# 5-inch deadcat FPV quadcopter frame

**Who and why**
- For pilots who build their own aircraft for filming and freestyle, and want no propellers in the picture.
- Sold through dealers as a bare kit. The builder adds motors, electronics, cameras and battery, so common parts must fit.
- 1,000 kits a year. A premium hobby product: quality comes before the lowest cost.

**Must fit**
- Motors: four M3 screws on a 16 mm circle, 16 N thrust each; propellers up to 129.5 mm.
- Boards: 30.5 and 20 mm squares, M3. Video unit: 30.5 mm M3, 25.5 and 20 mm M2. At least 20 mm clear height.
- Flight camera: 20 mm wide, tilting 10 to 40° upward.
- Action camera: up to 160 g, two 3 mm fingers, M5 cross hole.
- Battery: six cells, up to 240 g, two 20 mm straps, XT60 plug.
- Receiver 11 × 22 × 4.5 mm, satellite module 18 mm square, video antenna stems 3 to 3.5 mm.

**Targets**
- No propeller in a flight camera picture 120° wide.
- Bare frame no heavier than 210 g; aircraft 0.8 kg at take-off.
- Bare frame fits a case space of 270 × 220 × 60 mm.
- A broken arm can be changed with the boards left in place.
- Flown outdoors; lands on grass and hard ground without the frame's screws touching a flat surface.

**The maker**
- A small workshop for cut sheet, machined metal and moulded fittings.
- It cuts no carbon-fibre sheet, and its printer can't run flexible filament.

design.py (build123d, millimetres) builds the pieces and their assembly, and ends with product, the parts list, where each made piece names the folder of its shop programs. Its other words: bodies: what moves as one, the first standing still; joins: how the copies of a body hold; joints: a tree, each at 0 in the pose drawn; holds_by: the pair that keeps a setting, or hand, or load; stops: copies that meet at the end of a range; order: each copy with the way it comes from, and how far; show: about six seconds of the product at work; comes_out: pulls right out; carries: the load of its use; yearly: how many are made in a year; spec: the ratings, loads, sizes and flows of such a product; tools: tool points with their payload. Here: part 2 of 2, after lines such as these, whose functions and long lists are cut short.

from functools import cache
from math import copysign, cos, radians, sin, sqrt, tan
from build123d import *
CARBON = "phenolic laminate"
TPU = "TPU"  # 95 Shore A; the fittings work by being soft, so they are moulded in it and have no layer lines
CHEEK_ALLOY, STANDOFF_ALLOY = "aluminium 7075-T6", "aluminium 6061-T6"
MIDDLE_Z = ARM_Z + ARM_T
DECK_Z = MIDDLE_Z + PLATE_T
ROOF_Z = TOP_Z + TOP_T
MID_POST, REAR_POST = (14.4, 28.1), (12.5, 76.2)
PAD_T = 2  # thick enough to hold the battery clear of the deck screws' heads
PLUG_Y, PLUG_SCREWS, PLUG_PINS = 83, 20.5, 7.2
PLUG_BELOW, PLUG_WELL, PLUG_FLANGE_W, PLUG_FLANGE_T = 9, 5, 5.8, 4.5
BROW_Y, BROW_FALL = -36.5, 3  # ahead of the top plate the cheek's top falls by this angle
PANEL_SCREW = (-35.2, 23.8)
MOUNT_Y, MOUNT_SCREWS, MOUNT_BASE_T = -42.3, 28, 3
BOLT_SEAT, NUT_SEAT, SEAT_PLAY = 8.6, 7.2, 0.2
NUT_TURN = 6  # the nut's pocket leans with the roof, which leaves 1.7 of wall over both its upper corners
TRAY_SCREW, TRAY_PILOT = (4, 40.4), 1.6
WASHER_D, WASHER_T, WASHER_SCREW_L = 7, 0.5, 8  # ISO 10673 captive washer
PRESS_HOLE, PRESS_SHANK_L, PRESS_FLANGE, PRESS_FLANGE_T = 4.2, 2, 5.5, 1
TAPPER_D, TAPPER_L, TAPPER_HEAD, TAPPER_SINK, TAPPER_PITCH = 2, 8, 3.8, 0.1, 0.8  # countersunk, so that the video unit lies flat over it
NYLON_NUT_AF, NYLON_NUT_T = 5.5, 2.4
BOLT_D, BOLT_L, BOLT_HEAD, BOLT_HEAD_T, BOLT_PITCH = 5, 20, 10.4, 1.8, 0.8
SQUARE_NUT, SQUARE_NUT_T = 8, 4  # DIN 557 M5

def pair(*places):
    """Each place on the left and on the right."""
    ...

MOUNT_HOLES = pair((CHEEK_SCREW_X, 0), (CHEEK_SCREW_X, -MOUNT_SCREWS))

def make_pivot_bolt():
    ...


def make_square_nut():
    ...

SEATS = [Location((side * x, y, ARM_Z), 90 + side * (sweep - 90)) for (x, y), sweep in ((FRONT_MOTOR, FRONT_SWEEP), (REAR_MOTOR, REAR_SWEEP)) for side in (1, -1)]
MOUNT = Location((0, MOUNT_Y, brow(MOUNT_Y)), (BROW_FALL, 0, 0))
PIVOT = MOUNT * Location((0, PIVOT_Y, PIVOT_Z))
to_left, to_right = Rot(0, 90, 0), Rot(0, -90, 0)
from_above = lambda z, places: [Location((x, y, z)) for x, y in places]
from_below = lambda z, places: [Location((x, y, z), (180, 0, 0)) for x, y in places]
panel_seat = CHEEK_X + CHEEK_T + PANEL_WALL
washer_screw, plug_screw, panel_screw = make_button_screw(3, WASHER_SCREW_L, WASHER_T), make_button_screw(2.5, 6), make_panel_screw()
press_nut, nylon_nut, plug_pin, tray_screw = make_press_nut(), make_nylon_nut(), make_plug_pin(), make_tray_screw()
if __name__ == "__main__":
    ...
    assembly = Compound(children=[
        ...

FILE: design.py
        *[MOUNT * place * washer_screw for place in from_above(MOUNT_BASE_T, MOUNT_HOLES)],  # Washer screw
        *[place * washer_screw for place in from_below(MIDDLE_Z, pair(REAR_POST))],  # Washer screw
        *[place * tray_screw for place in from_above(DECK_Z - TAPPER_SINK, pair(TRAY_SCREW))],  # Tray screw
        Location((panel_seat, *PANEL_SCREW)) * to_left * panel_screw,  # Panel screw-1
        Location((-panel_seat, *PANEL_SCREW)) * to_right * panel_screw,  # Panel screw-2
        PIVOT * Pos(X=BOLT_SEAT) * to_left * make_pivot_bolt(),  # Pivot bolt-1
        PIVOT * Location((-NUT_SEAT, 0, 0), (NUT_TURN, 0, 0)) * to_right * make_square_nut(),  # Square nut-1
    ])


def made(name, material, finish):
    return {name: {"folder": name.lower().replace(" ", "_"), "material": material, "finish": finish}}


def thread(male, d, pitch, z0, z1, x=0):
    return {"male": male, "d": d, "pitch": pitch, "from": [x, 0, z0], "to": [x, 0, z1]}


def copies(name, first, last):
    return [f"{name}-{k}" for k in range(first, last + 1)]


def put(names, way, travel):
    return {"put": names, "from": way, "travel": travel}


ABOVE, BELOW, LEFT, RIGHT = [0, 0, 1], [0, 0, -1], [1, 0, 0], [-1, 0, 0]
MOUNT_UP = [0, -sin(radians(BROW_FALL)), cos(radians(BROW_FALL))]
ARMS = copies("Front arm", 1, 2) + copies("Rear arm", 1, 2)
DIAGONALS = [[x / sqrt(2), y / sqrt(2), 0] for y in (-1, 1) for x in (1, -1)]
BOLT_OUT = (BOLT_L - BOLT_SEAT - NUT_SEAT) / BOLT_PITCH * 360  # degrees until the bolt leaves its nut
CARBON_LOOK, TPU_LOOK, ANODISED, BRIGHT = "#333335 plastic", "#1c1c1e plastic", "black anodised", "chrome"
XT60 = "XT60E-M flanged battery plug with M2.5 brass nuts, 30 A, 60 A peak"
THRUST, TAKE_OFF_KG, BATTERY_KG, CAMERA_KG = 16, 0.8, 0.24, 0.16  # THRUST: newtons from one 2207 motor
FULL_THROTTLE = 4 * THRUST / TAKE_OFF_KG  # newtons on each kilogram aboard

# The kit is sold without motors, boards, cameras and wiring: it has no drives and no cables. It locates four rotor axes (SEATS)
# and the flight camera's tilt axis (CAMERA_PIVOT) for the builder's parts; the bolt on the action camera's axis is all that moves.
# Its one electric part is the XT60 plug (six cells, 25.2 V), whose cups the builder solders to the speed controller.
product = {
    "name": "5-inch deadcat FPV quadcopter frame",
    "yearly": 1000,
    "pieces": {
        **made("Front arm", CARBON, CARBON_LOOK),
        **made("Rear arm", CARBON, CARBON_LOOK),
        **made("Arm key", CARBON, CARBON_LOOK),
        **made("Bottom plate", CARBON, CARBON_LOOK),
        **made("Middle plate", CARBON, CARBON_LOOK),
        **made("Top plate", CARBON, CARBON_LOOK),
        **made("Left cheek", CHEEK_ALLOY, ANODISED),
        **made("Right cheek", CHEEK_ALLOY, ANODISED),
        **made("Standoff", STANDOFF_ALLOY, ANODISED),
        **made("Camera pad", "silicone", "black rubber"),
        **made("Battery pad", "rubber", "#eceef2 plastic"),
        **made("Belly pad", "rubber", "black rubber"),
        **made("Foot", TPU, TPU_LOOK),
        **made("Left side panel", TPU, TPU_LOOK),
        **made("Right side panel", TPU, TPU_LOOK),
        **made("Action camera mount", TPU, TPU_LOOK),
        **made("Receiver antenna holder", TPU, TPU_LOOK),
        **made("Video antenna holder", TPU, TPU_LOOK),
        **made("Receiver holder", TPU, TPU_LOOK),
        **made("Capacitor holder", TPU, TPU_LOOK),
        "Plug": {"bought": XT60, "material": "PA6", "finish": "black plastic", "grams": 2.2,
                 "threads": [thread(False, 2.5, 0.45, 0, -PLUG_FLANGE_T, side * PLUG_SCREWS / 2) for side in (1, -1)]},
        "Plug pin": {"bought": XT60, "material": "brass C360", "finish": "gold", "grams": 1},
        "Plug screw": {"bought": "ISO7380 M2.5x6", "finish": BRIGHT},
        "Plate screw": {"bought": "ISO7380 M3x6", "finish": BRIGHT},
        "Arm screw": {"bought": "ISO7380 M3x12", "finish": BRIGHT},
        "Root screw": {"bought": "ISO7380 M3x14", "finish": BRIGHT},
        "Stack screw": {"bought": "ISO7380 M3x22", "finish": BRIGHT},
        "Panel screw": {"bought": "ISO7045 M2x4", "finish": BRIGHT},
        "Washer screw": {"bought": "button head screw M3 x 8 with captive washer", "material": "bolt steel 23MnB4", "finish": BRIGHT,
                         "threads": [thread(True, 3, 0.5, 0, WASHER_T - WASHER_SCREW_L)]},
        "Tray screw": {"bought": "countersunk self-tapping screw M2 x 8", "material": "bolt steel 23MnB4", "finish": "blackened steel",
                       "threads": [thread(True, TAPPER_D, -TAPPER_PITCH, (TAPPER_D - TAPPER_HEAD) / 2, -TAPPER_L)]},
        "Pivot bolt": {"bought": "wafer head socket screw M5 x 20", "material": "stainless steel 304", "finish": BRIGHT, "threads": [thread(True, BOLT_D, BOLT_PITCH, 0, -BOLT_L)]},
        "Square nut": {"bought": "square nut DIN 557 M5", "material": "stainless steel 304", "finish": BRIGHT, "threads": [thread(False, BOLT_D, BOLT_PITCH, SQUARE_NUT_T, 0)]},
        "Press nut": {"bought": "knurled press nut M3 for carbon plate", "material": "steel C45", "finish": "blackened steel",
                      "threads": [thread(False, 3, 0.5, PRESS_FLANGE_T, -PRESS_SHANK_L)]},
        "Stack nut": {"bought": "nylon hexagon nut M3", "material": "PA6", "finish": "black plastic", "threads": [thread(False, 3, 0.5, NYLON_NUT_T, 0)]},
    },
    "bodies": {"frame": ["Middle plate-1"], "pivot bolt": ["Pivot bolt-1"]},
    # Besides these joins, every screw in a metal thread but the pivot bolt goes in with threadlocker
    "joins": [*[[nut, "Middle plate-1", "press"] for nut in copies("Press nut", 1, 4)],
              *[[shoe, limb, "press"] for shoe, limb in zip(copies("Foot", 1, 4), ARMS)],
              ["Left side panel-1", "Standoff-1", "press"], ["Right side panel-1", "Standoff-2", "press"],
              *[[holder, post, "press"] for holder in ("Receiver antenna holder-1", "Video antenna holder-1") for post in copies("Standoff", 3, 4)],
              ["Square nut-1", "Action camera mount-1", "press"], ["Capacitor holder-1", "Bottom plate-1", "snap"], ["Battery pad-1", "Top plate-1", "glue"],
              *[[pad, "Bottom plate-1", "glue"] for pad in copies("Belly pad", 1, 4)]],
    # The bolt's range is from tight until it leaves the nut. With a camera fitted it clamps the tilt, 0 to 45 degrees
    "joints": [{"name": "fork clamp", "type": "screw", "on": "frame", "moves": "pivot bolt", "at": list(PIVOT.position), "axis": LEFT,
                "pitch": BOLT_PITCH, "range": [0, BOLT_OUT], "comes_out": True, "holds_by": ["Pivot bolt-1", "Action camera mount-1"]}],
    "stops": [{"joint": "fork clamp", "at": 0, "between": ["Pivot bolt-1", "Action camera mount-1"]}],
    "tools": [{"on": "Action camera mount-1", "at": list(PIVOT.position), "payload_kg": CAMERA_KG},
              {"on": "Battery pad-1", "at": [0, MID_POST[1], ROOF_Z + PAD_T], "payload_kg": BATTERY_KG}],
    "carries": [{"on": ["Battery pad-1"], "newtons": BATTERY_KG * FULL_THROTTLE}, {"on": ["Action camera mount-1"], "newtons": CAMERA_KG * FULL_THROTTLE}],
    "order": [
        # The core is laid up on the bottom plate. The stack screws' heads drop into the arms' forks and line the roots up with the holes.
        {"put": ["Bottom plate-1"]},
        put(["Arm key-1"], ABOVE, 10),
        *[put([limb], way, 50) for limb, way in zip(ARMS, DIAGONALS)],
        {"group": "middle deck", "steps": [
            {"put": ["Middle plate-1"]}, put(copies("Press nut", 1, 4), ABOVE, 10),
            put(copies("Stack screw", 1, 4), BELOW, 30), put(copies("Stack nut", 1, 4), ABOVE, 25),
            put(["Standoff-3"], ABOVE, 25), put(["Washer screw-5"], BELOW, 15),
            put(["Standoff-4"], ABOVE, 25), put(["Washer screw-6"], BELOW, 15),
            put(["Receiver holder-1"], BELOW, 15), put(copies("Tray screw", 1, 2), ABOVE, 15)]},
        put(["@middle deck"], ABOVE, 15),
        put(copies("Arm screw", 1, 4), BELOW, 20),
        put(["Capacitor holder-1"], ABOVE, 15),
        {"group": "left cage side", "steps": [{"put": ["Left cheek-1"]}, put(["Camera pad-1"], RIGHT, 10)]},
        put(["@left cage side"], ABOVE, 35), put(["Root screw-1", "Plate screw-7"], BELOW, 20),
        {"group": "right cage side", "steps": [{"put": ["Right cheek-1"]}, put(["Camera pad-2"], LEFT, 10)]},
        put(["@right cage side"], ABOVE, 35), put(["Root screw-2", "Plate screw-8"], BELOW, 20),
        put(["Standoff-1"], ABOVE, 25), put(["Root screw-3"], BELOW, 20),
        put(["Standoff-2"], ABOVE, 25), put(["Root screw-4"], BELOW, 20),
        put(["Receiver antenna holder-1"], ABOVE, 35),
        put(["Video antenna holder-1"], ABOVE, 25),
        put(["Left side panel-1", "Right side panel-1"], ABOVE, 30),
        put(["Panel screw-1"], LEFT, 15),
        put(["Panel screw-2"], RIGHT, 15),
        {"group": "top deck", "steps": [{"put": ["Top plate-1"]}, put(["Plug-1", *copies("Plug pin", 1, 2)], BELOW, 10),
                                        put(copies("Plug screw", 1, 2), ABOVE, 10), put(["Battery pad-1"], ABOVE, 10)]},
        put(["@top deck"], ABOVE, 20),
        put(copies("Plate screw", 1, 6), ABOVE, 15),
        put(["Action camera mount-1"], MOUNT_UP, 20),
        put(copies("Washer screw", 1, 4), MOUNT_UP, 25),
        put(["Square nut-1"], RIGHT, 15),
        put(["Pivot bolt-1"], LEFT, 30),
        put(copies("Belly pad", 1, 4), BELOW, 10),
        put(copies("Foot", 1, 4), BELOW, 12),
    ],
    "show": [{"move": {"fork clamp": BOLT_OUT}, "seconds": 3}, {"move": {"fork clamp": 0}, "seconds": 3}],
    "spec": {"grams": 182,
             "mates": [["Front arm-1", "PCD 16"], ["Rear arm-1", "PCD 16"], ["Middle plate-1", "holes 30.5"], ["Middle plate-1", "holes 25.5"], ["Middle plate-1", "holes 20"]],
             "loads": [{"on": limb, "newtons": THRUST, "way": ABOVE, "at": [seat.position.X, seat.position.Y, MIDDLE_Z]} for limb, seat in zip(ARMS, SEATS)]},
}
